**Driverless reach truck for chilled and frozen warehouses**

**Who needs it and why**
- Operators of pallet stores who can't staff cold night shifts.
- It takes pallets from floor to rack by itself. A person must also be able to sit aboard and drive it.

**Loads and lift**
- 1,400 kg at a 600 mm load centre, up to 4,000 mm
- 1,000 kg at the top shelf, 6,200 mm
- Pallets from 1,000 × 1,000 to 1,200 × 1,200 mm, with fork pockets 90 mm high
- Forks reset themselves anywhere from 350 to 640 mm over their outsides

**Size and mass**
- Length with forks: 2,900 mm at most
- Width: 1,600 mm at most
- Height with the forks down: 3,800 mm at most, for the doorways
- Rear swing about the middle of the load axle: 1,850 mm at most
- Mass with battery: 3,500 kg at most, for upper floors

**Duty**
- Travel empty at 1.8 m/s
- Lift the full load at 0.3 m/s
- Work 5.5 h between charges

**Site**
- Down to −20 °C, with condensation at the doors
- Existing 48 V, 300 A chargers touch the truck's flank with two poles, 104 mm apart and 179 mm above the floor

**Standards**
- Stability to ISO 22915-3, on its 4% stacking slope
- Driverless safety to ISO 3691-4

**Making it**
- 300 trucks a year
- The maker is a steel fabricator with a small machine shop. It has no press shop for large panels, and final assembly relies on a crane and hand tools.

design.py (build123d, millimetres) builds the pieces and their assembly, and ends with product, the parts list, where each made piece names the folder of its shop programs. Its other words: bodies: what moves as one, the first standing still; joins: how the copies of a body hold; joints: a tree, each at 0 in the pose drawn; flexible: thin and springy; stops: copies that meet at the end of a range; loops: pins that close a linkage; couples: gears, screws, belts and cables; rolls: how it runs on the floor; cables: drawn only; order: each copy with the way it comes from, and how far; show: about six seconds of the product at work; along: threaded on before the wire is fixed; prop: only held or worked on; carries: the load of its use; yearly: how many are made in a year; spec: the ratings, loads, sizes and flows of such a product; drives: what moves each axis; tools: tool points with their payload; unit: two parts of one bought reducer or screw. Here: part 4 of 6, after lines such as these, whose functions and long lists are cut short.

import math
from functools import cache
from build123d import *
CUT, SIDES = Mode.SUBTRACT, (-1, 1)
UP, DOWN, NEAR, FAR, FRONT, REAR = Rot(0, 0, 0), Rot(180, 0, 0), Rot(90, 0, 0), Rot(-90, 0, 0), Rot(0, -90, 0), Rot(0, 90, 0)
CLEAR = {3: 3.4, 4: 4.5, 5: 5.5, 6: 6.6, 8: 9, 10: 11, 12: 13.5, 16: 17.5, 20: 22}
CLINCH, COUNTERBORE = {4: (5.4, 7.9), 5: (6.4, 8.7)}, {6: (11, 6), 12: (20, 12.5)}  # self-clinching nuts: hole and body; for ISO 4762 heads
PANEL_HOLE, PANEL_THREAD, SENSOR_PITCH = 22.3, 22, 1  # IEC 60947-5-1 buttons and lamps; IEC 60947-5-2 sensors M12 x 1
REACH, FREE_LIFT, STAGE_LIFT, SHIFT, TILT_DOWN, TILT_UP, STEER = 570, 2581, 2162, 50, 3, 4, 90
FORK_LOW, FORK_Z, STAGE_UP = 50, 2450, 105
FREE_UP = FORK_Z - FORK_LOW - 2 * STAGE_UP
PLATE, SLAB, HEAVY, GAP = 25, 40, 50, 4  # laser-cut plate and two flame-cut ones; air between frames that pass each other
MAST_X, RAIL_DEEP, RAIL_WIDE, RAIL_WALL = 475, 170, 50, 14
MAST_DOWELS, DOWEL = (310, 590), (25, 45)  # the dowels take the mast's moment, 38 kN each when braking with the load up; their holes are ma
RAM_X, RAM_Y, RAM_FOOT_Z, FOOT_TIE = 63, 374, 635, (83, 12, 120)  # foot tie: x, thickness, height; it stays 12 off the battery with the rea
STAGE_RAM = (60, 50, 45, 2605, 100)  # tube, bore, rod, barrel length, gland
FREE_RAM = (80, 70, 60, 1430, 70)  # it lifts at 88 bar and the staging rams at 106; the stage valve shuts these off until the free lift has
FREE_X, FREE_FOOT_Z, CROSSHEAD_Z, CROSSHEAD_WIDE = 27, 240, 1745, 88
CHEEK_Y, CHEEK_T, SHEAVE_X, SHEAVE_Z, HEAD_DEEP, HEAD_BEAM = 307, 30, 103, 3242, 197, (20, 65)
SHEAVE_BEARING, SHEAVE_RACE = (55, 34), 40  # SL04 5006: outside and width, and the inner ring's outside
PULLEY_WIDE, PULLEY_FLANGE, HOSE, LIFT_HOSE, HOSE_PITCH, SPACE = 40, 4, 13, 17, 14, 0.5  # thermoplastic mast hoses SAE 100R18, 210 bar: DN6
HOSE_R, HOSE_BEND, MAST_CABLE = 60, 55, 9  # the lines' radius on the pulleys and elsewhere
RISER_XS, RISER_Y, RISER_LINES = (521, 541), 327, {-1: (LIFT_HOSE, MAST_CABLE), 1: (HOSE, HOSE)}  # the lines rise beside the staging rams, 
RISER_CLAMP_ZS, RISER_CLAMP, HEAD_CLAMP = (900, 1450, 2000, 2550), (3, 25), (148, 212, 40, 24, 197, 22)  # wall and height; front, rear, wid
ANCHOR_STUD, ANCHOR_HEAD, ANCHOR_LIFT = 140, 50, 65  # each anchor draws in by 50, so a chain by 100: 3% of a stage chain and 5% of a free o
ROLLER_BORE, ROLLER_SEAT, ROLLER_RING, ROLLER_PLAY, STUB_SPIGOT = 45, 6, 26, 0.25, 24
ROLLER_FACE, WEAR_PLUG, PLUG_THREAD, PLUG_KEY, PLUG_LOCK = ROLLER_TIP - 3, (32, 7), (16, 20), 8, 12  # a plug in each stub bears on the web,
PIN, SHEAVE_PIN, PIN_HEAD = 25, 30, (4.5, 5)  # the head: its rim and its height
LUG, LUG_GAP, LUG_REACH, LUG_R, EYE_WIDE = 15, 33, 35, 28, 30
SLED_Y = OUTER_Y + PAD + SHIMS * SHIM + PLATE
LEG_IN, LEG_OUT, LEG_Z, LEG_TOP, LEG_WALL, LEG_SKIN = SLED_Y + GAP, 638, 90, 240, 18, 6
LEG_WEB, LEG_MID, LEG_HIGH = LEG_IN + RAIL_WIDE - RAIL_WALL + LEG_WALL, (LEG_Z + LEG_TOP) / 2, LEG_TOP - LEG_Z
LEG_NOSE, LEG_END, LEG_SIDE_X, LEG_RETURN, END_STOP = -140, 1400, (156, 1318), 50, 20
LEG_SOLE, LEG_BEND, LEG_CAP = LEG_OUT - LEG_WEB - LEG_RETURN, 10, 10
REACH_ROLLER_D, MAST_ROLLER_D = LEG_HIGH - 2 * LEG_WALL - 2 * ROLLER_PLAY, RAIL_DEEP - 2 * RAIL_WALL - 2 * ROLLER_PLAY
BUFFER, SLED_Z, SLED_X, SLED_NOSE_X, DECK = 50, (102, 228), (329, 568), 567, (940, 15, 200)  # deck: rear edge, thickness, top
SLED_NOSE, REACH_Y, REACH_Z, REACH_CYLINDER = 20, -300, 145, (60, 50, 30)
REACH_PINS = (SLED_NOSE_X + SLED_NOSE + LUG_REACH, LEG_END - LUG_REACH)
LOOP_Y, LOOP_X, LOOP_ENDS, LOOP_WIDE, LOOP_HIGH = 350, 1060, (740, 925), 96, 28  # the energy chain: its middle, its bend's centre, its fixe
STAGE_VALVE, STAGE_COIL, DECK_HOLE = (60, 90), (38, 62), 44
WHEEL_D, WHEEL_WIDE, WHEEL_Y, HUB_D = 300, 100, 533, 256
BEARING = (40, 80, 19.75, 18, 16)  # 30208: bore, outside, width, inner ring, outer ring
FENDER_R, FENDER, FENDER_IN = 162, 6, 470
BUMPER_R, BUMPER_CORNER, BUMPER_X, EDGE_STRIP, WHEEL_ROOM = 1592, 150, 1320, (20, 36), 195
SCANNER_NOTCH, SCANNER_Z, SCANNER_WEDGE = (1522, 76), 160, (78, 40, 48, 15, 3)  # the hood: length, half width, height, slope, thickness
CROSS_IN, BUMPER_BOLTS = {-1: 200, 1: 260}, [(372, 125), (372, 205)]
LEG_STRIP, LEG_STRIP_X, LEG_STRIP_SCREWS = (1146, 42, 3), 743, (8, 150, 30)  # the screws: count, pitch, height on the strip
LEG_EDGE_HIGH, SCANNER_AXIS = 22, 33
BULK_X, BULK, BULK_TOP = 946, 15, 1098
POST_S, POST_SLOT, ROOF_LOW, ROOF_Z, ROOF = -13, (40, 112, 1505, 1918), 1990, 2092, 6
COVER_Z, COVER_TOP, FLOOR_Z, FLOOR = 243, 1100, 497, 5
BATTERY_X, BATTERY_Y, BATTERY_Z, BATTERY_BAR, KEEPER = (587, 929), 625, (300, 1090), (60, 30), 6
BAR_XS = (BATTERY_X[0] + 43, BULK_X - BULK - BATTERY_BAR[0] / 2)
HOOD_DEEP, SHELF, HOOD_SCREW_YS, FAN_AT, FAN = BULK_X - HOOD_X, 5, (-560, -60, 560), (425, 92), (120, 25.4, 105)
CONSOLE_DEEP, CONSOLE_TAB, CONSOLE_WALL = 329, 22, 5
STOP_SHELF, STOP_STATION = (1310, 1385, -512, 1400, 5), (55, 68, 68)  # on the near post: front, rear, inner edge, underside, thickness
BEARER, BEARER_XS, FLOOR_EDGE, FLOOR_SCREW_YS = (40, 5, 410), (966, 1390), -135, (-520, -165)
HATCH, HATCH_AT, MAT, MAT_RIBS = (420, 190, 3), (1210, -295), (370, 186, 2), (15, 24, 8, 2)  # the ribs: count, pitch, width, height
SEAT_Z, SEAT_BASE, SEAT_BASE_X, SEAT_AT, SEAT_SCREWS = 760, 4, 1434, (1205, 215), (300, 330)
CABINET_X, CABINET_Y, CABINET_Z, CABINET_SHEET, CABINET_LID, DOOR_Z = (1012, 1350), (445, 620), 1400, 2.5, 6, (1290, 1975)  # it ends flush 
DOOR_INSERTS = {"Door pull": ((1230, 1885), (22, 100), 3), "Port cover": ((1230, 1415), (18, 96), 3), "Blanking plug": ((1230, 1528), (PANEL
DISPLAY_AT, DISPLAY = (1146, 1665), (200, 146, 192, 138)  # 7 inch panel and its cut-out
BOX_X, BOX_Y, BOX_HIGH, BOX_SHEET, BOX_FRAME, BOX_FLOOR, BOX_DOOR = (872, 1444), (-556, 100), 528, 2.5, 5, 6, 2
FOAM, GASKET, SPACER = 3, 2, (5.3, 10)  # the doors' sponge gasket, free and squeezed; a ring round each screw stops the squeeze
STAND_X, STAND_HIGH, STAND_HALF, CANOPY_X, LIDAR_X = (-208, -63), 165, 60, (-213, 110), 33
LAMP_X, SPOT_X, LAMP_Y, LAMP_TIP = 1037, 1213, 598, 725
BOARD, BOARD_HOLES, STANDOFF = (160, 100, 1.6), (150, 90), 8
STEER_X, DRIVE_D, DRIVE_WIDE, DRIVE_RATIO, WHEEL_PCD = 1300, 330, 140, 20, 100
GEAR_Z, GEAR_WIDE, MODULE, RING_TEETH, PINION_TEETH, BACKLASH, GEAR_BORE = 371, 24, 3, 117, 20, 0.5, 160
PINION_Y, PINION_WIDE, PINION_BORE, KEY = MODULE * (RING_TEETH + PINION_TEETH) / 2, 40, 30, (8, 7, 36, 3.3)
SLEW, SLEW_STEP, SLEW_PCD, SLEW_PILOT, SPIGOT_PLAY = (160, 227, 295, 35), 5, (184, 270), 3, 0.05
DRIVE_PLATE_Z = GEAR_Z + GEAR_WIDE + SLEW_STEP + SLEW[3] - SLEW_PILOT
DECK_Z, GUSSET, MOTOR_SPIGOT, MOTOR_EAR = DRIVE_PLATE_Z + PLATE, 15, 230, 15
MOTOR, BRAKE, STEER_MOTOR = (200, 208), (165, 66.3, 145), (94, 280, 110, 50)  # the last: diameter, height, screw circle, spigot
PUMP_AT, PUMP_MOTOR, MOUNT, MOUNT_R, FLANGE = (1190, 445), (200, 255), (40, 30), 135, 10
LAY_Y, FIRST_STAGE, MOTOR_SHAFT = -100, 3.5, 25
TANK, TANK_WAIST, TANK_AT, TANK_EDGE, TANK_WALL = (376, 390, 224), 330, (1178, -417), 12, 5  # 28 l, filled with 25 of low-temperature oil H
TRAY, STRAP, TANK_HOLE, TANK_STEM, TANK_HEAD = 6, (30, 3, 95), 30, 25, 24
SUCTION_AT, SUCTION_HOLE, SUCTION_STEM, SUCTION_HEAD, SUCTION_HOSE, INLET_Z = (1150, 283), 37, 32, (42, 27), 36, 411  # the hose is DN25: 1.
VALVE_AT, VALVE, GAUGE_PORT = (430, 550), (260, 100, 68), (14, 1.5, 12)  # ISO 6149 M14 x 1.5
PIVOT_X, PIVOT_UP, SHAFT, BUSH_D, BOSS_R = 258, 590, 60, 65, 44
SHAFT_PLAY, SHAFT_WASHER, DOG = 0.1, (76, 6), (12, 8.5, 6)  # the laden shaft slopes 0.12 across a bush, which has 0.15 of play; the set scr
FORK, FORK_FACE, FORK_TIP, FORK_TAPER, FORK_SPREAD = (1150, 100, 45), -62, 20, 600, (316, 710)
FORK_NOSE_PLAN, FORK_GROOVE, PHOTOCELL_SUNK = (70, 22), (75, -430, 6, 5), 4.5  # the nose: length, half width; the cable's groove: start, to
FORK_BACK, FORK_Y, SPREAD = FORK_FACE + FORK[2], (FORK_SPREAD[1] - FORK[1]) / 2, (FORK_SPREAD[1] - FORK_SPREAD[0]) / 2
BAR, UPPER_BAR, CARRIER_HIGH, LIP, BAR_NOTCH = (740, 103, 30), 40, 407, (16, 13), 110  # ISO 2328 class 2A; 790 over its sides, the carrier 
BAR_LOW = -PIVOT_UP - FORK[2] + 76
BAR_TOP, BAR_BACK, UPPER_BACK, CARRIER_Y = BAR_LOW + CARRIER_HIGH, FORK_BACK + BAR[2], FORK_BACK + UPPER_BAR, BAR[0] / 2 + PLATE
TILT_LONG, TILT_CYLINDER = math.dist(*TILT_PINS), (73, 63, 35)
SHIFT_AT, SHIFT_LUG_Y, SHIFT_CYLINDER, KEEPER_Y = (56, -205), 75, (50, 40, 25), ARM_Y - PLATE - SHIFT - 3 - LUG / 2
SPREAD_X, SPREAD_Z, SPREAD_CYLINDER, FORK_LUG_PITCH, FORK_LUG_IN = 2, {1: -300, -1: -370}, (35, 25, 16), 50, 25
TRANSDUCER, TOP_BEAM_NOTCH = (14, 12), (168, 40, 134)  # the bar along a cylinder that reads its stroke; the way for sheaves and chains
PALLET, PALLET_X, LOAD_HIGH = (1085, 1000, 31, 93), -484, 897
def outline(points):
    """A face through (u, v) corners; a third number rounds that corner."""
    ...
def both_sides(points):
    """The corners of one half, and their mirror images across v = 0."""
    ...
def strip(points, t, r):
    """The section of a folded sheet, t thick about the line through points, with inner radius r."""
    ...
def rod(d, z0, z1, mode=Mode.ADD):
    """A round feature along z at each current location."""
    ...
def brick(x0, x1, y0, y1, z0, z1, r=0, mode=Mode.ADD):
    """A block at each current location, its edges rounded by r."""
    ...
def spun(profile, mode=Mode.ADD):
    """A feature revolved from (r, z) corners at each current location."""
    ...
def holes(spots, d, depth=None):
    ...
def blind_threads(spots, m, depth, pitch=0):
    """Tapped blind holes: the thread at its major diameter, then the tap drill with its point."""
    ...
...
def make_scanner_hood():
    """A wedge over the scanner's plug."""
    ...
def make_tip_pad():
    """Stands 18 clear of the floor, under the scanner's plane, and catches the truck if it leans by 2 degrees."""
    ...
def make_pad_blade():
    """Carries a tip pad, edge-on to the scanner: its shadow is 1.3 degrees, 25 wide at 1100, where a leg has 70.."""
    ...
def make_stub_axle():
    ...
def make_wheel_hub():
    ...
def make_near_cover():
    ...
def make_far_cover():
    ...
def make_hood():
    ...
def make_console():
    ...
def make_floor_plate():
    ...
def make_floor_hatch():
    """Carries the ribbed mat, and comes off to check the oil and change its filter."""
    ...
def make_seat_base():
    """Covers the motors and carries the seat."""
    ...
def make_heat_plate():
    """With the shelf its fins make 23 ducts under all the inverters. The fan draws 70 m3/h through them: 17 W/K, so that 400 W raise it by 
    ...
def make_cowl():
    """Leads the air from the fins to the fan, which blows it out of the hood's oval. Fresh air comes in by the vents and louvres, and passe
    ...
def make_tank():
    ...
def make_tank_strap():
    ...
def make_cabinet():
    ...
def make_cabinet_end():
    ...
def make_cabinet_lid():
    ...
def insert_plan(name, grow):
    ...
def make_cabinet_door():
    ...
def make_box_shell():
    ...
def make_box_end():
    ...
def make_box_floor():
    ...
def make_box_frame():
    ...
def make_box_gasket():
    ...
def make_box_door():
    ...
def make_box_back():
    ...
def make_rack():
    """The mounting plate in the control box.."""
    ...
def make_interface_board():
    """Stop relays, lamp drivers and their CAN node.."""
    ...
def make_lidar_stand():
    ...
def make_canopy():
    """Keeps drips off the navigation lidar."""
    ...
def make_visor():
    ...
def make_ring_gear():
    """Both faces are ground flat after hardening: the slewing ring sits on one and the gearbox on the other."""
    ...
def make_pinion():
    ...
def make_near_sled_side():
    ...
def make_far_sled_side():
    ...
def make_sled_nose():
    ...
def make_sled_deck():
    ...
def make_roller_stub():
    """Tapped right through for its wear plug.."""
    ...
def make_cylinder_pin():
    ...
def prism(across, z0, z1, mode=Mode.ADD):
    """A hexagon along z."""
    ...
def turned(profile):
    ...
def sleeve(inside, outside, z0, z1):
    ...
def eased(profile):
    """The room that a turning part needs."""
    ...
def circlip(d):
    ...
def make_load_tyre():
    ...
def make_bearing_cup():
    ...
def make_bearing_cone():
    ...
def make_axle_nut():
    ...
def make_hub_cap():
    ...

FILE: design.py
def roller(d):
    return turned([(ROLLER_BORE / 2, ROLLER_SEAT), (29, ROLLER_SEAT), (29, ROLLER_SEAT + 1), (d / 2 - 2, ROLLER_SEAT + 1), (d / 2, ROLLER_SEAT + 3), (d / 2, ROLLER_FACE - 2),
        (d / 2 - 2, ROLLER_FACE), (34, ROLLER_FACE), (34, STUB_CLIP), (ROLLER_BORE / 2, STUB_CLIP)])


def make_plug_lock():
    with BuildPart() as screw:
        rod(PLUG_THREAD[0], -PLUG_LOCK, 0)
        prism(PLUG_KEY, -PLUG_LOCK, -PLUG_LOCK / 2, CUT)
    return screw.part


def make_buffer():
    return turned([(0, -20), (5, -20), (5, 0), (BUFFER / 2, 0), (BUFFER / 2, BUFFER - 5), (BUFFER / 2 - 5, BUFFER), (0, BUFFER)])


def make_safety_edge():
    with BuildPart() as edge:
        with BuildSketch():
            add(bumper_plan(EDGE_STRIP[0]))
            add(bumper_plan(0), mode=CUT)
        extrude(amount=EDGE_STRIP[1])
    return edge.part


def make_leg_edge():
    """Carries the bumper's safety edge on along a leg, to the wheel."""
    with BuildPart() as edge:
        brick(-LEG_STRIP[0] / 2, LEG_STRIP[0] / 2, 0, LEG_EDGE_HIGH, LEG_STRIP[2], EDGE_STRIP[0])
        chamfer(edge.edges().group_by(Axis.Z)[-1], 4)
    return edge.part


def make_scanner():
    """It hangs head down in the bumper's notch and scans 275 degrees under the bumper, 68 above the floor: round both rear corners, and along the flanks as far as x = 859.
    The two pad blades are taught as its contour. Ahead of that the legs have safety edges, and the truck turns only at a safely monitored creep."""
    with BuildPart() as scanner:
        brick(-40, SCANNER_Z - LEG_Z, -35, 35, 0, 66, 4)
        with Locations(Pos(SCANNER_Z - LEG_Z, 0, SCANNER_AXIS) * REAR):
            spun([(0, -2), (29, -2), (29, 4), (25, 36), (29, 36), (29, 42), (0, 42)])
        with Locations(*raised(SCANNER_HOLES, 66)):
            CounterBoreHole(CLEAR[5] / 2, 5, 16)
    return scanner.part


def make_charger():
    with BuildPart() as plate:
        brick(-125, 125, -45, 45, 0, 8, 2)
        with Locations(*raised(CONTACTS, 8)):
            brick(-40, 40, -30, 30, 0, 4)  # the contacts
        holes(CHARGER_HOLES, CLEAR[6])
    return plate.part


def make_battery():
    (x0, x1), (z0, z1), seat = BATTERY_X, BATTERY_Z, LEG_TOP + BATTERY_BAR[1]
    with BuildPart() as battery:
        brick(x0, x1, -BATTERY_Y, BATTERY_Y, z0, z1, 5)
        brick(x0 + 8, x1 - 8, KEEPER - BATTERY_Y, BATTERY_Y - KEEPER, seat, z0)
        brick(BAR_XS[0] + BATTERY_BAR[0] / 2 + 0.5, BAR_XS[1] - BATTERY_BAR[0] / 2 - 0.5, -440, 440, seat - 18, seat)  # keys it between the bars
        with Locations((HOOD.position.X, 550, z1)):
            brick(-40, 40, -50, 50, 0, 80)  # the socket
    return battery.part


GEARBOX_INPUT = [(0, 338), (22, 338), (22, 353), (20, 353), (20, 420), (0, 420)]
GEARBOX_LAY = [(0, 222), (15, 222), (15, 338), (77.7, 338), (77.7, 353), (0, 353)]
GEARBOX_OUTPUT = [(0, -125), (30, -125), (30, -115), (56, -115), (56, -85), (30, -85), (30, -45), (65, -45), (65, WHEEL_DISC[0]), (30, WHEEL_DISC[0]), (30, WHEEL_DISC[1]), (0, WHEEL_DISC[1])]
WHEEL_AXIS = KINGPIN.inverse() * DRIVE_HUB


def splines(z0, z1, mode=Mode.ADD):
    prism(21.7 if mode == CUT else 21.5, z0, z1, mode)


def make_drive_gearbox():
    with BuildPart() as case:
        with Locations(WHEEL_AXIS):
            spun([(0, -138), (70, -138), (85, -128), (85, -54), (77, -46), (0, -46)])
        brick(-55, 55, -135, -76, DRIVE_D / 2, 345, 12)
        rod(224, 333, GEAR_Z)
        rod(GEAR_BORE - SPIGOT_PLAY, GEAR_Z, 420)
        with Locations((0, LAY_Y, 0)):
            rod(170, 333, GEAR_Z)
            spun(eased(GEARBOX_LAY), CUT)
            rod(24, 210, 230, CUT)
            brick(-10, 10, 70, 85, 340, 351, mode=CUT)
        spun(eased(GEARBOX_INPUT), CUT)
        with Locations(WHEEL_AXIS):
            spun(eased(GEARBOX_OUTPUT), CUT)
        holes(raised(INNER_RING_HOLES, GEAR_Z), 10, 13)
    return case.part


def make_gearbox_input():
    with BuildPart() as shaft:
        spun(GEARBOX_INPUT)
        splines(392, 420, CUT)
    return shaft.part


def make_gearbox_output():
    with BuildPart() as shaft:
        spun(GEARBOX_OUTPUT)
        holes(raised(WHEEL_HOLES, WHEEL_DISC[0]), 12, 15)
    return shaft.part


def make_drive_wheel():
    r, half = DRIVE_D / 2, DRIVE_WIDE / 2
    with BuildPart() as wheel:
        spun([(30.05, WHEEL_DISC[0]), (125, WHEEL_DISC[0], 8), (125, -half), (r - 6, -half), (r, 8 - half, 8), (r, half - 8, 8), (r - 6, half), (125, half),
            (125, WHEEL_DISC[1], 8), (30.05, WHEEL_DISC[1])])
        holes(WHEEL_HOLES, CLEAR[12])
    return wheel.part


def race(r):
    return [(r, 14), (r + 5, 20), (r, 26)]


def make_slewing_inner_ring():
    bore, pitch, _, high = SLEW
    with BuildPart() as inner:
        spun([(bore / 2, 0), (pitch / 2 - 0.02, 0), *race(pitch / 2 - 0.02), (pitch / 2 - 0.02, high), (bore / 2, high)])
        with Locations(*raised(INNER_RING_HOLES, high)):
            CounterBoreHole(CLEAR[10] / 2, 9, 11)
    return inner.part


def make_slewing_outer_ring():
    pitch, outside, high = SLEW[1], SLEW[2] - SPIGOT_PLAY, SLEW[3]
    with BuildPart() as outer:
        spun([(pitch / 2 + 0.02, SLEW_STEP), *race(pitch / 2 + 0.02), (pitch / 2 + 0.02, SLEW_STEP + high), (outside / 2 - 1, SLEW_STEP + high),
            (outside / 2, SLEW_STEP + high - 1), (outside / 2, SLEW_STEP)])
        holes(OUTER_RING_HOLES, 10)
    return outer.part


def finned(d, z0, z1, count):
    """A motor's case with cooling ribs."""
    spun([(0, z0), (d / 2, z0), (d / 2, z1 - 5), (d / 2 - 5, z1), (0, z1)])
    with Locations(*ring(d, count, 0, 180 / count)):
        brick(-6, 2, -4, 4, z0 + 35, z1 - 30, mode=CUT)


def spigot(d, long):
    r = (d - SPIGOT_PLAY) / 2
    spun([(0, -long), (r - 1, -long), (r, 2 - long), (r, 0), (0, 0)])


def lugs(spots, d, high, hole):
    """Round-ended feet that reach out from the axis to each screw."""
    with Locations(*spots):
        rod(d, 0, high)
        brick(-30, 0, -d / 2, d / 2, 0, high)
    holes(spots, hole, high)


ROTOR = [(0, -37), (MOTOR_SHAFT / 2, -37), (MOTOR_SHAFT / 2, 25), (55, 25), (55, 190), (MOTOR_SHAFT / 2, 190), (MOTOR_SHAFT / 2, MOTOR[1] + 4), (0, MOTOR[1] + 4)]
BRAKE_DISC = [(0, 8), (52, 8), (52, 18), (20, 18), (20, 28), (0, 28)]


def make_drive_motor():
    with BuildPart() as motor:
        finned(MOTOR[0], 0, MOTOR[1], 24)
        spigot(MOTOR_SPIGOT, 18)
        rod(244, 0, MOTOR_EAR)
        lugs(MOTOR_HOLES, 30, MOTOR_EAR, CLEAR[12])
        brick(-125, -90, -45, 45, 110, 190, 5)  # the terminals
        spun(eased(ROTOR), CUT)
        holes(raised(BRAKE_HOLES, MOTOR[1]), 8, 16)
    return motor.part


def make_drive_rotor():
    with BuildPart() as rotor:
        spun(ROTOR)
        splines(-62, -37)
        splines(MOTOR[1] + 4, MOTOR[1] + 30)
        rod(12, MOTOR[1] + 30, MOTOR[1] + BRAKE[1] + 12)
    return rotor.part


def make_brake():
    with BuildPart() as brake:
        spun([(0, 0), (BRAKE[0] / 2, 0), (BRAKE[0] / 2, BRAKE[1]), (0, BRAKE[1])])
        spun(eased(BRAKE_DISC), CUT)
        Hole(MOTOR_SHAFT / 2 + 1)
        holes(BRAKE_HOLES, 8.4)
        holes(raised(SHAFT_ENCODER_HOLES, BRAKE[1]), 4, 9)
    return brake.part


def make_brake_disc():
    with BuildPart() as disc:
        spun(BRAKE_DISC)
        splines(0, 30, CUT)
    return disc.part


def make_shaft_encoder():
    with BuildPart() as encoder:
        rod(58, 0, 18)
        lugs(ring(74, 2), 12, EAR, CLEAR[4])
        rod(12.1, 0, 14, CUT)
    return encoder.part


PINION_FOOT = PINION_Z - DECK_Z
STEER_SHAFT = [(0, PINION_FOOT + 0.5), (PINION_BORE / 2 - 0.01, PINION_FOOT + 0.5), (PINION_BORE / 2 - 0.01, PINION_FOOT + PINION_WIDE), (18, PINION_FOOT + PINION_WIDE), (18, 15),
    (32, 15), (32, 40), (0, 40)]


def make_steering_motor():
    d, high, _, pilot = STEER_MOTOR
    with BuildPart() as motor:
        rod(d, 0, 90)
        finned(d - 4, 90, high, 12)
        spigot(pilot, 40)
        lugs(STEER_HOLES, 20, FLANGE, CLEAR[8])
        spun(eased(STEER_SHAFT), CUT)
    return motor.part


def make_key():
    """DIN 6885 A, where it lies in the pinion."""
    wide, high, long, _ = KEY
    with BuildPart() as key:
        with BuildSketch(Plane.YZ.offset(PINION_BORE / 2 - 4)), Locations((0, PINION_WIDE / 2)):
            SlotOverall(long, wide, rotation=90)
        extrude(amount=high)
    return key.part


def make_steering_shaft():
    key = make_key()
    with BuildPart() as shaft:
        add(Pos(0, 0, -PINION_FOOT) * turned(STEER_SHAFT))
        add(key, mode=CUT)
        rod(8, 0, 21, CUT)
    return shaft.part


def make_zero_switch():
    with BuildPart() as switch:
        rod(12, SLEW_Z + 2 - DECK_Z, 18)
        prism(17, 0, 5)
    return switch.part


def make_mount():
    return turned([(0, -20), (4, -20), (4, 0), (MOUNT[0] / 2, 0), (MOUNT[0] / 2, MOUNT[1]), (4, MOUNT[1]), (4, MOUNT[1] - 13), (0, MOUNT[1] - 13)])


def make_pump_motor():
    with BuildPart() as motor:
        finned(PUMP_MOTOR[0], 0, PUMP_MOTOR[1], 24)
        rod(PUMP_MOTOR[0] + 24, 0, FLANGE)
        lugs(ring(2 * MOUNT_R, 3), 36, FLANGE, CLEAR[8])
        rod(82.6, 0, 7, CUT)  # SAE A
        holes(PUMP_HOLES, 10, 20)
    return motor.part


def make_pump():
    with BuildPart() as pump:
        with BuildSketch():
            SlotOverall(130, 90, rotation=90)
        extrude(amount=-14)
        rod(82.5, 0, 6)
        brick(-45, 45, -42, 42, -140, -10, 10)
        holes(PUMP_HOLES, CLEAR[10], 14)
    return pump.part


def make_valve_block():
    long, high, deep = VALVE
    with BuildPart() as block:
        brick(-high / 2, high / 2, -long / 2, long / 2, 0, deep, 2)
        with Locations(*[Pos(-high / 2, 40 * k - 100, deep / 2) * FRONT for k in range(6)]):
            spun([(0, 0), (11, 0), (11, 10), (18, 10), (18, 62), (9, 62), (9, 70), (0, 70)])  # solenoids
        holes(VALVE_HOLES, CLEAR[8])
        holes([GAUGE_AT], GAUGE_PORT[0], GAUGE_PORT[2] + 3)
    return block.part


def make_pressure_transducer():
    with BuildPart() as gauge:
        rod(GAUGE_PORT[0], -GAUGE_PORT[2], 0)
        prism(22, 0, 10)
        rod(20, 10, 42)
    return gauge.part


def tank_seal(stem, hole):
    """Drawn free: wall and stem squeeze it by a fifth."""
    inside, outside = stem / 2 - 0.3, hole / 2 + 0.3
    return turned([(inside, -9), (outside - 1, -9), (outside + 0.7, -TANK_WALL), (outside, -TANK_WALL), (outside, 0), (outside + 4, 0), (outside + 4, 2), (inside, 2)])


def tank_fitting(stem, head, high, deep):
    """Its barb catches under the seal."""
    r = stem / 2
    return turned([(0, -deep), (r - 1.5, -deep), (r - 1.5, -14), (r + 0.5, -9), (r, -9), (r, 2), (head / 2, 2), (head / 2, high - 3), (head / 2 - 3, high), (0, high)])


def unit(size):
    x, y, z = (v / 2 for v in size)
    with BuildPart() as case:
        brick(-x, x, -y - 16, y + 16, 0, EAR)
        brick(-x, x, -y, y, 0, 2 * z, 3)
        brick(8 - x, x - 8, y - 20, y - 6, 2 * z - 6, 2 * z, mode=CUT)
        holes(ears(size), CLEAR[5])
    return case.part


def make_fan():
    size, deep, _ = FAN
    with BuildPart() as fan:
        with BuildSketch():
            RectangleRounded(size, size, 5)
            Circle(size / 2 - 3, mode=CUT)
        extrude(amount=deep)
        rod(44, 2, deep - 2)
        with Locations(*[spot * Rot(35, 0, 0) for spot in ring(78, 7, deep / 2)]):
            brick(-21, 18.5, -10, 10, -1, 1)
        holes(FAN_HOLES, CLEAR[4])
    return fan.part


def make_tube_plug():
    size, t, _ = BEARER
    with BuildPart() as plug:
        for across, r, long in ((size - 1, 1.5 * t, 3), (size - 2 * t + 0.4, 0.5 * t + 0.2, -12)):
            with BuildSketch():
                RectangleRounded(across, across, r)
            extrude(amount=long)
    return plug.part


def make_hose_clamp():
    """An end bracket of the energy chain; it grips the mast's three hoses and its cable."""
    wide, long, high = CLAMP
    with BuildPart() as clamp:
        brick(-wide / 2, wide / 2, -long / 2, long / 2, 0, high, 2)
        for k, d in enumerate(MAST_LINES):
            holes([Pos(wide / 2, (1.5 - k) * LANE, high / 2) * REAR], d)
        with Locations(*raised(CLAMP_HOLES, high)):
            CounterBoreHole(CLEAR[6] / 2, COUNTERBORE[6][0] / 2, COUNTERBORE[6][1])
    return clamp.part


def riser_clamp(side):
    """A rubber band buckled round a staging ram, with a saddle that guides two lines."""
    (t, high), r, spots = RISER_CLAMP, STAGE_RAM[0] / 2, [(x - MAST_X - RAM_X, side * (RISER_Y - RAM_Y)) for x in RISER_XS]
    with BuildPart() as clamp:
        with BuildSketch():
            Circle(r + t)
            with Locations(((spots[0][0] + spots[1][0]) / 2, side * (RISER_Y - RAM_Y + 8))):
                RectangleRounded(LANE + LIFT_HOSE + 2 * t, LIFT_HOSE + 2 * t + 16, 8)
            Circle(r, mode=CUT)
            for spot, d in zip(spots, RISER_LINES[side]):
                with Locations(spot):
                    Circle(d / 2, mode=CUT)
        extrude(amount=high)
    return clamp.part


def head_clamp(side):
    """Under the lower tie, it holds two lines taut over their pulley."""
    x0, x1, wide, high, *_ = HEAD_CLAMP
    with BuildPart() as clamp:
        brick(x0, x1, -wide / 2, wide / 2, -high, 0, 2)
        for way, d in zip((side, -side), RISER_LINES[side]):
            holes([Pos(SHEAVE_X + HOSE_R, way * HOSE_PITCH / 2, 0)], d)
        holes(HEAD_CLAMP_HOLES, CLEAR[6])
    return clamp.part


def make_stage_valve():
    """A manifold that feeds the free ram straight through, and both staging rams through a poppet valve; its coil hangs through the deck."""
    with BuildPart() as valve:
        brick(-STAGE_VALVE[0] / 2, STAGE_VALVE[0] / 2, -STAGE_VALVE[1] / 2, STAGE_VALVE[1] / 2, 0, LOOP_HIGH, 1)
        rod(STAGE_COIL[0], -STAGE_COIL[1], 0)
        with Locations(*raised(STAGE_VALVE_HOLES, LOOP_HIGH)):
            CounterBoreHole(CLEAR[6] / 2, COUNTERBORE[6][0] / 2, COUNTERBORE[6][1])
    return valve.part


def make_standoff():
    with BuildPart() as standoff:
        prism(5.5, -STANDOFF, 0)
        rod(3, -STANDOFF - 6, -STANDOFF)
        rod(3, -6, 0, CUT)
    return standoff.part


def make_pedal():
    x, y, z = (v / 2 for v in PEDAL)
    with BuildPart() as pedal:
        brick(-x, x, -y - 16, y + 16, 0, EAR)
        extrude(Plane.YZ * outline([(-y, 0), (y, 0), (y, 14, 4), (10 - y, 2 * z + 20, 6)]), x, both=True)
        holes(ears(PEDAL), CLEAR[5])
    return pedal.part


def make_floor_mat():
    count, pitch, wide, high = MAT_RIBS
    with BuildPart() as mat:
        Box(*MAT, align=(Align.CENTER, Align.CENTER, Align.MIN))
        with GridLocations(pitch, 0, count, 1):
            brick(-wide / 2, wide / 2, -MAT[1] / 2, MAT[1] / 2, 0, MAT[2] + high)
    return mat.part


def door_insert(name):
    """Its ribbed shank is pressed into the door."""
    (x, z), *_ = DOOR_INSERTS[name]
    with BuildPart() as insert:
        extrude(insert_plan(name, 2), 2)
        extrude(insert_plan(name, 0.1), -10 if name == "Door pull" else -4.5)
        if name == "Door pull":
            extrude(Pos(0, 0, 2) * insert_plan(name, -2), -10, mode=CUT)
    return Pos(x, DOOR_Y, z) * FAR * insert.part


def make_seat():
    with BuildPart() as seat:
        brick(-170, 170, -185, 270, 0, 32)
        extrude(Plane.YZ * outline([(-215, 30, 12), (280, 30, 25), (295, 510, 28), (228, 510, 28), (195, 100, 45), (-215, 104, 40)]), 205, both=True)
        fillet([e for e in seat.edges() if abs(e.center().X) > 204], 11)
        holes(SEAT_HOLES, 8, 16)
    return seat.part


def stem(long=18):
    rod(PANEL_THREAD, -long, 0)


def make_panel_nut():
    with BuildPart() as nut:
        prism(27, 0, 5)
        Hole(PANEL_THREAD / 2)
    return nut.part


def make_stop_button():
    return turned([(0, -45), (PANEL_THREAD / 2, -45), (PANEL_THREAD / 2, 0), (15, 0), (15, 10), (12, 10), (12, 18), (20, 18), (20, 28), (15, 34, 10), (0, 35)])


def make_stop_station():
    deep, wide, high = STOP_STATION
    with BuildPart() as station:
        brick(-deep / 2, deep / 2, -wide / 2, wide / 2, 0, high, 4)
        holes(STOP_HOLES, 5, 10)
        holes([STATION_FACE], PANEL_THREAD, 46)
        holes([STATION_GLAND], 5, high / 2)
    return station.part


def make_push_button():
    return turned([(0, -35), (PANEL_THREAD / 2, -35), (PANEL_THREAD / 2, 0), (14.5, 0), (14.5, 9), (11.5, 10), (11, 13), (0, 13)])


def make_key_switch():
    with BuildPart() as switch:
        add(make_push_button())
        brick(-1.5, 1.5, -10, 10, 12, 30, 1)
    return switch.part


def make_sounder():
    with BuildPart() as sounder:
        stem(30)
        brick(-36, 36, -40, 40, 0, 14, 3)
        with GridLocations(10, 0, 5, 1):
            brick(-2, 2, -28, 28, 11, 14, mode=CUT)
    return sounder.part


def make_display():
    with BuildPart() as display:
        brick(-DISPLAY[0] / 2 - 8, DISPLAY[0] / 2 + 8, -DISPLAY[1] / 2 - 13, DISPLAY[1] / 2 + 13, 0, 6, 1.5)
        brick(0.5 - DISPLAY[2] / 2, DISPLAY[2] / 2 - 0.5, 0.5 - DISPLAY[3] / 2, DISPLAY[3] / 2 - 0.5, -35, 0)
        brick(-77, 77, -45, 45, 4.5, 6, mode=CUT)  # the screen
        holes(DISPLAY_HOLES, CLEAR[4])
    return display.part


def make_driver_display():
    with BuildPart() as pod:
        extrude(Plane.YZ * outline([(-45, 0), (45, 0), (45, 25, 8), (-15, 115, 12), (-45, 115, 12)]), 92, both=True)
        fillet([e for e in pod.edges() if abs(e.center().X) > 91 and e.center().Z > 1], 7)
        stem()
    return pod.part


def make_console_gauge():
    with BuildPart() as gauge:
        stem()
        brick(-42, 42, -50, 50, 0, 5, 1.5)
        brick(-36, 36, -44, 44, 4, 5, mode=CUT)  # the screen
    return gauge.part


def make_control_lever():
    with BuildPart() as lever:
        stem()
        brick(-22, 22, -35, 35, 0, 60, 5)
        with Locations((0, 0, 58)):
            spun([(0, 0), (8, 0), (8, 15), (16, 25, 8), (16, 50, 10), (0, 50)])
    return lever.part


def make_steering_wheel():
    with BuildPart() as wheel:
        stem()
        spun([(0, 0), (35, 0), (35, 14), (88, 22, 5), (88, 40, 8), (66, 40, 6), (58, 30), (0, 32)])
        with Locations((0, 70, 38)):
            spun([(0, 0), (9, 0), (9, 8), (19, 16, 6), (19, 36, 9), (0, 36)])
    return wheel.part


def make_latch():
    with BuildPart() as latch:
        stem(16)
        brick(-15, 15, -40, 40, 0, 7, 2)
        brick(-9, 9, -32, 20, 5, 7, mode=CUT)
    return latch.part


def make_latch_tongue():
    """Its tongue lies behind the frame."""
    behind = GASKET + BOX_FRAME
    with BuildPart() as tongue:
        prism(27, 0, behind + 3)
        brick(-72, 0, -9, 9, behind, behind + 3)
        Hole(PANEL_THREAD / 2)
    return tongue.part


def make_navigation_lidar():
    with BuildPart() as lidar:
        spun([(0, 0), (61, 0), (61, 70), (56, 74), (52, 74), (58, 118), (61, 118), (61, 132, 4), (0, 132)])
        holes(LIDAR_HOLES, 6, 13)
        rod(24, 0, 8, CUT)  # its socket
    return lidar.part


def make_beacon():
    return turned([(0, -18), (PANEL_THREAD / 2, -18), (PANEL_THREAD / 2, 0), (24, 0), (24, 14), (21, 14), (21, 45, 12), (0, 45)])


def make_antenna():
    d, high = ANTENNA
    with BuildPart() as antenna:
        spun([(0, 0), (d / 2, 0), (d / 2, high, 8), (0, high)])
        stem()
    return antenna.part


def make_front_camera():
    with BuildPart() as camera:
        stem()
        rod(36, 0, 12)
        rod(20, 12, 30)
        with Locations((0, 0, 42)):
            brick(-38, 28, -45, 45, -20, 18, 8)
        with Locations((8, 0, 60)):
            spun([(0, 0), (12, 0), (12, 14), (19, 16), (19, 32), (0, 32)])
    return camera.part


def make_rear_lidar():
    with BuildPart() as lidar:
        brick(-32, 32, -34, 34, 0, 38, 3)
        spun([(0, 38), (28, 38), (28, 52), (20, 66, 10), (0, 68)])
        holes(REAR_LIDAR_HOLES, 5, 10)
    return lidar.part


def lamp_foot(high):
    brick(-48, 48, -14, 14, 0, LAMP_FOOT)
    brick(-14, 14, -12, 20, 0, high)
    holes(LAMP_HOLES, CLEAR[5])


LAMP_AXIS, LAMP_LENS = Pos(0, 0, 29) * FAR, 70


def make_lamp():
    with BuildPart() as lamp:
        lamp_foot(20)
        with Locations(LAMP_AXIS):
            rod(52, -14, LAMP_LENS)
    return lamp.part


def make_lamp_lens():
    return turned([(0, LAMP_LENS), (28, LAMP_LENS), (28, LAMP_TIP - LAMP_Y, 22), (0, LAMP_TIP - LAMP_Y)])


def make_floor_spot():
    with BuildPart() as spot:
        lamp_foot(55)
        with Locations(Pos(0, 30, 66) * Rot(-115, 0, 0)):
            spun([(0, -25), (22, -25), (31, 0), (31, 50), (27, 50), (27, 46), (0, 46)])
    return spot.part


def stud(m, z, long):
    rod(m, min(z, z + long), max(z, z + long))


def eye(z, way):
    """A cylinder's eye about a pin at z, with its neck toward way."""
    with Locations(Pos(0, 0, z) * FAR):
        rod(52, -EYE_WIDE / 2, EYE_WIDE / 2)
    brick(-15, 15, -EYE_WIDE / 2, EYE_WIDE / 2, *sorted((z, z + way * 36)))
    holes([Pos(0, 0, z) * FAR], PIN + 0.04)


# Cylinders, along z: tube, bore and rod; where the tube starts and ends; where its bore starts and ends; stroke; piston's way out as drawn; rod's shoulder, or the pin at its end
CYLINDERS = {
    "Reach": (REACH_CYLINDER, (32, 700), (42, 662), REACH + 10, 5, REACH_PINS[1] - REACH_PINS[0]),
    "Stage": (STAGE_RAM[:3], (0, STAGE_RAM[3]), (20, STAGE_RAM[3] - STAGE_RAM[4]), STAGE_LIFT, STAGE_UP, STAGE_ROD_TOP + STAGE_UP),
    "Free": (FREE_RAM[:3], (0, FREE_RAM[3]), (20, FREE_RAM[3] - FREE_RAM[4]), FREE_LIFT / 2, FREE_UP / 2, CROSSHEAD_Z - FREE_FOOT_Z + FREE_UP / 2),
    "Tilt": (TILT_CYLINDER, (34, 210), (50, 150), 26, 10.5, TILT_LONG),
    "Shift": (SHIFT_CYLINDER, (0, 190), (15, 155), 2 * SHIFT, SHIFT, SHIFT_LONG),
    "Spread": (SPREAD_CYLINDER, (0, 420), (15, 390), SPREAD, SPREAD, SPREAD_LONG),
}
STUDS = {"Stage": ((20, PLATE + 28), (20, PLATE + 28)), "Free": ((20, HEAVY + 28), None), "Shift": ((20, PLATE - 2), (16, PLATE + 23)), "Spread": ((12, PLATE + 18), (12, PLATE + 18))}


def barrel(name):
    (tube, bore, rod_d), ends, room, *_ = CYLINDERS[name]
    with BuildPart() as case:
        spun([(0, ends[0]), (tube / 2 - 2, ends[0]), (tube / 2, ends[0] + 2), (tube / 2, ends[1] - 2), (tube / 2 - 2, ends[1]), (rod_d / 2 + 0.03, ends[1]),
            (rod_d / 2 + 0.03, room[1]), (bore / 2, room[1]), (bore / 2, room[0]), (0, room[0])])
        if name in STUDS:
            stud(STUDS[name][0][0], 0, -STUDS[name][0][1])
        else:
            eye(0, 1)
        if name in ("Tilt", "Shift", "Spread"):  # the stroke transducer
            brick(-TRANSDUCER[0] / 2, TRANSDUCER[0] / 2, -tube / 2 - TRANSDUCER[1], 2 - tube / 2, *room)
    return case.part


def piston_rod(name):
    (_, bore, rod_d), _, room, stroke, out, end = CYLINDERS[name]
    low, high = room[0] + out, room[1] - stroke + out
    with BuildPart() as ram:
        rod(bore - 0.06, low, high)
        rod(rod_d, high, end - (0 if STUDS.get(name, (0, 0))[1] else 32))
        if name == "Free":  # the crosshead
            brick(-31, 31, -CROSSHEAD_WIDE / 2, CROSSHEAD_WIDE / 2, end - 60, end + CROSSHEAD_TOP, 4)
            holes(raised(CROSSHEAD_HOLES, end + CROSSHEAD_TOP), 8, 20)
            holes([Pos(0, 0, end) * FAR], SHEAVE_PIN)
        elif name in STUDS:
            stud(STUDS[name][1][0], end, STUDS[name][1][1])
        else:
            eye(end, -1)
    return ram.part


def bearing_ring(inside, outside):
    """One ring of a sheave's bearing, with half of its rollers."""
    half, r = SHEAVE_BEARING[1] / 2, SHEAVE_RACE / 2
    track = [(r, -half), (r, -12), (r + 3, -12), (r + 3, 12), (r, 12), (r, half)]
    play = [(a + 0.02, z + 0.02 * (z > 0) * (z < half) - 0.02 * (z < 0) * (z > -half)) for a, z in track]
    return turned([*track, (inside / 2, half), (inside / 2, -half)] if inside else [*play, (outside / 2, half), (outside / 2, -half)])


def make_dowel():
    r, long = DOWEL[0] / 2 + 0.01, DOWEL[1]
    return turned([(0, -long), (r - 1, -long), (r, 3 - long), (r, -1), (r - 1, 0), (8, 0), (8, -24), (0, -24)])


def make_shaft_screw():
    m, point, long = DOG
    with BuildPart() as screw:
        rod(m, 0, BOSS_R - SHAFT / 2)
        rod(point, -long, 0)
        prism(m / 2, BOSS_R - SHAFT / 2 - 8, BOSS_R, CUT)
    return screw.part

def make_fork():
    """ISO 2330, with the hooks of ISO 2328 class 2A."""
    (long, wide, t), top, heel = FORK, -PIVOT_UP, -PIVOT_UP - FORK[2]
    tip, finger, back = FORK_FACE - long, FORK_BACK + LIP[0] + 1, FORK_BACK + LIP[0] + 11
    (start, end, groove, deep), middle = FORK_GROOVE, FORK_FACE + t / 2
    with BuildPart() as fork:
        extrude(Plane.XZ * outline([
            (tip, top, 2), (FORK_FACE, top, 22), (FORK_FACE, BAR_TOP + 25, 6), (back, BAR_TOP + 25, 6), (back, BAR_TOP - 12), (finger, BAR_TOP - 12), (finger, BAR_TOP + 0.05),
            (FORK_BACK + 6, BAR_TOP + 0.05), (FORK_BACK + 6, BAR_TOP + 4, 2), (FORK_BACK, BAR_TOP + 4, 2),
            (FORK_BACK, BAR_LOW - 1.5), (finger, BAR_LOW - 1.5), (finger, BAR_LOW + 11), (back, BAR_LOW + 11), (back, BAR_LOW - 20, 4), (FORK_BACK - 2, BAR_LOW - 30),
            (FORK_BACK - 22, heel, 45), (tip + FORK_TAPER, heel), (tip, top - FORK_TIP, 2)]), wide / 2, both=True)
        extrude(outline(both_sides([(BOSS_R, wide / 2), (tip + FORK_NOSE_PLAN[0], wide / 2, 20), (tip, FORK_NOSE_PLAN[1], 12)])), heel - 5, mode=Mode.INTERSECT)
        blind_threads(FORK_THREADS, 8, 16)
        with Locations(FORK_NOSE):
            spun([(0, PHOTOCELL_SUNK), (7.5, PHOTOCELL_SUNK), (7.5, 0), (6, 0), (6, -34), (5.5, -34), (5.5, -start), (0, -start - 3)], CUT)
        holes([Pos(tip + start, -wide / 2, top - FORK_TIP / 2) * NEAR], 10, wide / 2)
        extrude(Plane.XZ.offset(wide / 2) * strip([(tip + start, top - FORK_TIP / 2), (tip + FORK_TAPER, top - t / 2), (middle, top - t / 2), (middle, end)], groove, 30), -deep, mode=CUT)
    return fork.part


def make_chain_anchor():
    with BuildPart() as anchor:
        stud(16, 0, -ANCHOR_STUD)
        brick(-11, 11, -17, 17, 0, ANCHOR_HEAD, 4)
        with Locations(Pos(0, 0, ANCHOR_HEAD - 12) * FAR):
            rod(8, -19, 19)
    return anchor.part


def make_carriage_block():
    with BuildPart() as block:
        brick(-20, 20, -45, 45, 0, BLOCK_HIGH, 2)
        with Locations((0, -13, BLOCK_HIGH), (0, 13, BLOCK_HIGH)):
            rod(24, 0, 40)
        holes(BLOCK_HOLES, CLEAR[6])
    return block.part


def make_pallet_camera():
    with BuildPart() as camera:
        brick(-40, 40, -25, 95, -80, 0, 4)
        with Locations(Pos(-40, 72, -40) * FRONT):
            rod(30, 0, 8)
        holes(CAMERA_HOLES, 6, 10)
    return camera.part


def make_pallet():
    long, wide, deck, foot = PALLET
    with BuildPart() as pallet:
        brick(-long / 2, long / 2, -wide / 2, wide / 2, 0, deck, 4)
        with GridLocations((long - 190) / 2, (wide - 120) / 2, 3, 3):
            brick(-95, 95, -60, 60, -foot, 8, 4)
            brick(-85, 85, -50, 50, 8 - foot, deck, mode=CUT)
        with Locations(*[(x, 0, 0) for x in STRAP_XS]):
            brick(-15, 15, -wide, wide, 0, 3, mode=CUT)
    return pallet.part


def cartons(tier):
    """Two long and two short cartons make a tier."""
    x, y, split = PALLET[0] / 2, PALLET[1] / 2, CARTON_SPLITS[tier]
    with BuildPart() as boxes:
        with Locations((0, -y / 2, 0), (0, y / 2, 0)):
            for x0, x1 in ((-x, split + 2), (split - 2, x)):
                brick(x0, x1, -y / 2 - 2, y / 2 + 2, 0, CARTON_HIGH, 7)
                brick(x0 + 8, x1 - 8, 6 - y / 2, y / 2 - 6, 0, CARTON_HIGH - 5, mode=CUT)
    return boxes.part


def make_load_strap():
    (wide, t), y, z = LOAD_STRAP, PALLET[1] / 2 + 2, PALLET[2] + LOAD_HIGH - 3
    with BuildPart() as strap:
        with BuildSketch(Plane.YZ), Locations((0, z / 2 + 3)):
            RectangleRounded(2 * (y + t), z + 2 * t, 2 + t)
            RectangleRounded(2 * y, z, 2, mode=CUT)
        extrude(amount=wide / 2, both=True)
    return strap.part


def copies(part, places):
    return [place * part for place in places]


def mounted(base, size, place):
    return base * place * unit(size)


def pair(x, y, z):
    return [Pos(x, side * y, z) for side in SIDES]


if __name__ == "__main__":
    assembly = Compound(children=[
        Pos(0, -LEG_WEB, LEG_MID) * make_near_channel(),  # Near channel-1
        Pos(0, LEG_WEB, LEG_MID) * make_far_channel(),  # Far channel-1
        Pos(0, -LEG_WEB, LEG_MID) * make_near_leg_side(),  # Near leg side-1
        Pos(0, LEG_WEB, LEG_MID) * make_far_leg_side(),  # Far leg side-1
        *copies(make_leg_sole(), pair(0, LEG_WEB + LEG_SOLE / 2, LEG_Z)),  # Leg sole
        *copies(make_leg_cap(), LEG_CAPS),  # Leg cap
        *copies(make_leg_ballast(), LEG_BALLAST_PLACES),  # Leg ballast
        *copies(make_leg_strip(), LEG_STRIPS),  # Leg strip
        *copies(make_wheel_hood(), pair(0, (LEG_OUT + FENDER_IN) / 2, WHEEL_D / 2)),  # Wheel hood
        *copies(make_end_stop(), END_STOPS),  # End stop
        Pos(LEG_END, 0, 0) * make_near_cross_plate(),  # Near cross plate-1
        Pos(LEG_END, 0, 0) * make_far_cross_plate(),  # Far cross plate-1
        *copies(make_lug(), LUGS),  # Lug
        *copies(make_battery_bar(), [Pos(x, 0, LEG_TOP + BATTERY_BAR[1] / 2) for x in BAR_XS]),  # Battery bar
        Pos(0, 0, LEG_Z) * make_chain_tray(),  # Chain tray-1
        *copies(make_battery_keeper(), pair(0, BATTERY_Y - KEEPER / 2, LEG_TOP)),  # Battery keeper
        Pos(BULK_X, 0, 0) * make_bulkhead(),  # Bulkhead-1
        *copies(make_gusset(), [Pos(BULK_X, side * (CROSS_IN[side] + GUSSET / 2), LEG_TOP) for side in SIDES]),  # Gusset
        Pos(0, 0, LEG_TOP) * make_near_ballast(),  # Near ballast-1
        Pos(0, 0, LEG_TOP) * make_far_ballast(),  # Far ballast-1
        Pos(STEER_X, 0, DRIVE_PLATE_Z) * make_drive_plate(),  # Drive plate-1
        TANK_PLACE * make_tank_tray(),  # Tank tray-1
        BODY * make_near_guard(),  # Near guard-1
        BODY * make_far_guard(),  # Far guard-1
        Pos(0, 0, STOP_SHELF[3]) * make_stop_shelf(),  # Stop shelf-1
        BODY * Pos(0, 0, DRIVE_PLATE_Z) * make_sill(),  # Sill-1
        BODY * Pos(0, 0, ROOF_LOW) * make_roof_beam(),  # Roof beam-1
        BROW_AT * make_brow(),  # Brow-1
        BODY * Pos(0, 0, CABINET_TOP) * make_roof_plate(),  # Roof plate-1
        *copies(make_floor_bearer(), BEARERS),  # Floor bearer
        Pos(BULK_X + LEDGE_LONG / 2, LEDGE_Y, SEAT_Z - SEAT_BASE - BEARER[0] / 2) * Rot(0, 0, -90) * make_seat_ledge(),  # Seat ledge-1
        *copies(make_tube_plug(), TUBE_PLUGS),  # Tube plug
        *copies(make_console_tab(), raised(on([CONSOLE_AT], CONSOLE_HOLES), -CONSOLE_WALL)),  # Console tab
        HOOD * make_shelf(),  # Shelf-1
        Pos(0, 0, LEG_Z) * make_bumper(),  # Bumper-1
        Pos(0, 0, LEG_Z) * make_safety_edge(),  # Safety edge-1
        *copies(make_leg_edge(), LEG_STRIPS),  # Leg edge
        SCANNER * make_scanner(),  # Safety scanner-1
        SCANNER_HOOD * make_scanner_hood(),  # Scanner hood-1
        *copies(make_tip_pad(), TIP_PADS),  # Tip pad
        *copies(make_pad_blade(), PAD_BLADES),  # Pad blade
        CHARGER * make_charger(),  # Charging plate-1
        *copies(make_buffer(), BUFFERS),  # Reach buffer
        *copies(make_stub_axle(), AXLES),  # Stub axle
        *copies(make_wheel_hub(), HUBS),  # Wheel hub
        *copies(make_load_tyre(), HUBS),  # Load tyre
        *copies(make_bearing_cup(), WHEEL_BEARINGS),  # Bearing cup
        *copies(make_bearing_cone(), WHEEL_BEARINGS),  # Bearing cone
        *copies(sleeve(50, BEARING[1] + 0.2, 1, 9), HUBS),  # Hub seal
        *copies(make_axle_nut(), raised(AXLES, AXLE_NUT_Z)),  # Axle nut
        *copies(make_hub_cap(), raised(HUBS, HUB_FLOOR)),  # Hub cap
        KINGPIN * make_drive_gearbox(),  # Drive gearbox-1
        KINGPIN * make_gearbox_input(),  # Gearbox input-1
        KINGPIN * Pos(0, LAY_Y, 0) * turned(GEARBOX_LAY),  # Gearbox lay shaft-1
        DRIVE_HUB * make_gearbox_output(),  # Gearbox output-1
        DRIVE_HUB * make_drive_wheel(),  # Drive wheel-1
        KINGPIN * Pos(0, 0, GEAR_Z) * Rot(0, 0, 90) * make_ring_gear(),  # Ring gear-1
        KINGPIN * Pos(0, 0, SLEW_Z) * make_slewing_inner_ring(),  # Slewing inner ring-1
        KINGPIN * Pos(0, 0, SLEW_Z) * make_slewing_outer_ring(),  # Slewing outer ring-1
        DRIVE_MOTOR * make_drive_motor(),  # Drive motor-1
        DRIVE_MOTOR * make_drive_rotor(),  # Drive rotor-1
        BRAKE_AT * make_brake(),  # Brake-1
        BRAKE_AT * make_brake_disc(),  # Brake disc-1
        SHAFT_ENCODER * make_shaft_encoder(),  # Drive encoder-1
        STEER_MOTOR_AT * make_steering_motor(),  # Steering motor-1
        PINION_AT * make_steering_shaft(),  # Steering shaft-1
        PINION_AT * make_key(),  # Key-1
        PINION_AT * make_pinion(),  # Pinion-1
        PINION_AT * sleeve(8.4, 40, -3, 0),  # Pinion washer-1
        ZERO_SWITCH * make_zero_switch(),  # Steering zero switch-1
        *copies(make_mount(), MOUNTS),  # Rubber mount
        PUMP_MOTOR_AT * make_pump_motor(),  # Pump motor-1
        PUMP_MOTOR_AT * make_pump(),  # Pump-1
        VALVE_BLOCK * make_valve_block(),  # Valve block-1
        VALVE_BLOCK * GAUGE_AT * make_pressure_transducer(),  # Pressure transducer-1
        TANK_PLACE * make_tank(),  # Tank-1
        *copies(tank_seal(TANK_STEM, TANK_HOLE), on([TANK_PLACE], TANK_PORTS)),  # Tank seal
        TANK_PLACE * SUCTION_PORT * tank_seal(SUCTION_STEM, SUCTION_HOLE),  # Suction seal-1
        TANK_PLACE * TANK_PORTS[0] * tank_fitting(TANK_STEM, 60, TANK_HEAD, 200),  # Return filter-1
        TANK_PLACE * TANK_PORTS[1] * tank_fitting(TANK_STEM, 48, TANK_HEAD, 60),  # Breather-1
        TANK_PLACE * SUCTION_PORT * tank_fitting(SUCTION_STEM, *SUCTION_HEAD, 200),  # Suction strainer-1
        *copies(make_tank_strap(), STRAPS),  # Tank strap
        Pos(0, 0, 0) * make_battery(),  # Battery-1
        HEAT_PLATE_AT * make_heat_plate(),  # Heat plate-1
        mounted(HEAT_PLATE_AT, *POWER_UNITS["Converter"]),  # Converter-1
        mounted(HEAT_PLATE_AT, *POWER_UNITS["Steering inverter"]),  # Steering inverter-1
        mounted(HEAT_PLATE_AT, *POWER_UNITS["Drive inverter"]),  # Drive inverter-1
        mounted(HEAT_PLATE_AT, *POWER_UNITS["Pump inverter"]),  # Pump inverter-1
        mounted(HEAT_PLATE_AT, *POWER_UNITS["Contactor"]),  # Contactor-1
        mounted(HEAT_PLATE_AT, *POWER_UNITS["Main fuse"]),  # Main fuse-1
        mounted(HEAT_PLATE_AT, *POWER_UNITS["Fuse block"]),  # Fuse block-1
        mounted(HEAT_PLATE_AT, *POWER_UNITS["Control fuse"]),  # Control fuse-1
        mounted(HEAT_PLATE_AT, *POWER_UNITS["Pre-charge unit"]),  # Pre-charge unit-1
        mounted(HEAT_PLATE_AT, *POWER_UNITS["Branch fuses"]),  # Branch fuses-1
        HOOD * FAN_PLACE * make_fan(),  # Fan-1
        COWL_AT * make_cowl(),  # Cowl-1
        HOOD * make_hood(),  # Hood-1
        BODY * make_near_cover(),  # Near cover-1
        BODY * make_far_cover(),  # Far cover-1
        BODY * Pos(0, 0, FLOOR_Z) * make_floor_plate(),  # Floor plate-1
        HATCH_PLACE * make_floor_hatch(),  # Floor hatch-1
        HATCH_PLACE * Pos(0, 0, HATCH[2]) * make_floor_mat(),  # Floor mat-1
        *copies(make_pedal(), PEDALS),  # Pedal
        Pos(0, 0, 0) * make_seat_base(),  # Seat base-1
        SEAT * make_seat(),  # Seat-1
        CONSOLE_AT * make_console(),  # Console-1
        CONSOLE_AT * CONSOLE_UNITS[0] * make_driver_display(),  # Driver display-1
        CONSOLE_AT * CONSOLE_UNITS[1] * make_control_lever(),  # Control lever-1
        CONSOLE_AT * CONSOLE_UNITS[2] * make_steering_wheel(),  # Steering wheel-1
        CONSOLE_AT * CONSOLE_UNITS[3] * make_console_gauge(),  # Console gauge-1
        STOP_AT * make_stop_station(),  # Stop station-1
        Pos(0, 0, 0) * make_cabinet(),  # Cabinet-1
        Pos(0, 0, 0) * make_cabinet_end(),  # Cabinet end-1
        *copies(make_cabinet_lid(), [Pos(0, 0, z) for z in (CABINET_Z, CABINET_TOP - CABINET_LID)]),  # Cabinet lid
        Pos(0, 0, 0) * make_cabinet_door(),  # Cabinet door-1
        door_insert("Door pull"),  # Door pull-1
        door_insert("Port cover"),  # Port cover-1
        door_insert("Blanking plug"),  # Blanking plug-1
        mounted(UP, *VEHICLE_CONTROLLER),  # Vehicle controller-1
        DISPLAY_PLACE * make_display(),  # Display-1
        *copies(make_stop_button(), [PANEL["stop"], PANEL["cab stop"], STOP_AT * STATION_FACE]),  # Emergency stop
        PANEL["key"] * make_key_switch(),  # Key switch-1
        PANEL["red"] * make_push_button(),  # Stop button-1
        PANEL["green"] * make_push_button(),  # Start button-1
        *copies(make_push_button(), [PANEL["mode"], PANEL["reset"]]),  # Push button
        PANEL["sounder"] * make_sounder(),  # Sounder-1
        *copies(make_panel_nut(), PANEL_NUTS),  # Panel nut
        BOX * make_box_shell(),  # Box shell-1
        BOX * make_box_end(),  # Box end-1
        BOX * make_box_floor(),  # Box floor-1
        *copies(make_box_frame(), on([BOX], BOX_ENDS)),  # Box frame
        *copies(make_box_gasket(), on([BOX], BOX_ENDS)),  # Box gasket
        *copies(sleeve(*SPACER, 0, GASKET), on(on([BOX], BOX_ENDS), BOX_END_HOLES)),  # Gasket stop
        BOX * BOX_ENDS[0] * Pos(0, 0, GASKET) * make_box_door(),  # Box door-1
        BOX * BOX_ENDS[1] * Pos(0, 0, GASKET) * make_box_back(),  # Box back-1
        *copies(make_latch(), LATCH_PLACES),  # Latch
        *copies(make_latch_tongue(), on(LATCH_PLACES, [Pos(0, 0, -BOX_DOOR) * Rot(0, 180, 0)])),  # Latch tongue
        RACK * make_rack(),  # Rack-1
        mounted(RACK, *RACK_UNITS["Computer"]),  # Computer-1
        mounted(RACK, *RACK_UNITS["Safety controller"]),  # Safety controller-1
        mounted(RACK, *RACK_UNITS["Network switch"]),  # Network switch-1
        mounted(RACK, *RACK_UNITS["Radio"]),  # Radio-1
        mounted(RACK, *RACK_UNITS["Heater"]),  # Heater-1
        *copies(make_standoff(), on([RACK * BOARD_AT], BOARD_SPOTS)),  # Standoff
        RACK * BOARD_AT * make_interface_board(),  # Interface board-1
        *copies(make_lidar_stand(), on([BOX * STAND_AT], [UP, Rot(0, 0, 180)])),  # Lidar stand
        BOX * STAND_AT * Pos(0, 0, STAND_HIGH) * make_canopy(),  # Canopy-1
        BOX * STAND_AT * BEACON * make_beacon(),  # Beacon-1
        BOX * LIDAR_AT * make_navigation_lidar(),  # Navigation lidar-1
        BOX * FRONT_CAMERA * make_front_camera(),  # Front camera-1
        BOX * ANTENNA_AT * make_antenna(),  # Antenna-1
        BOX * VISOR_AT * make_visor(),  # Visor-1
        BOX * VISOR_AT * REAR_LIDAR * make_rear_lidar(),  # Obstacle lidar-1
        *copies(make_lamp(), LAMPS),  # Indicator lamp
        *copies(make_lamp_lens(), on(LAMPS, [LAMP_AXIS])),  # Indicator lens
        *copies(make_floor_spot(), SPOTS),  # Floor spot
        *copies(unit(ENCODER), ENCODERS),  # Draw-wire encoder
        *copies(make_hose_clamp(), CLAMPS),  # Hose clamp
        STAGE_VALVE_AT * make_stage_valve(),  # Stage valve-1
        *copies(riser_clamp(-1), RISER_CLAMPS[-1]),  # Near riser clamp
        *copies(riser_clamp(1), RISER_CLAMPS[1]),  # Far riser clamp
        OUTER * HEAD_CLAMPS[0] * head_clamp(-1),  # Near head clamp-1
        OUTER * HEAD_CLAMPS[1] * head_clamp(1),  # Far head clamp-1
        REACH_BARREL * barrel("Reach"),  # Reach barrel-1
        REACH_BARREL * piston_rod("Reach"),  # Reach rod-1
        *copies(make_cylinder_pin(), CYLINDER_PINS),  # Cylinder pin
        *copies(circlip(PIN), PIN_CLIPS),  # Pin circlip
        Pos(0, PLATE / 2 - SLED_Y, 0) * make_near_sled_side(),  # Near sled side-1
        Pos(0, SLED_Y - PLATE / 2, 0) * make_far_sled_side(),  # Far sled side-1
        Pos(SLED_NOSE_X, 0, SLED_Z[0]) * make_sled_nose(),  # Sled nose-1
        Pos(SLED_NOSE_X + SLED_NOSE, 0, DECK[2]) * make_sled_deck(),  # Sled deck-1
        *copies(make_roller_stub(), STUBS),  # Roller stub
        *copies(roller(REACH_ROLLER_D), REACH_STUBS),  # Reach roller
        *copies(roller(MAST_ROLLER_D), MIDDLE_STUBS + INNER_STUBS + CARRIAGE_STUBS),  # Mast roller
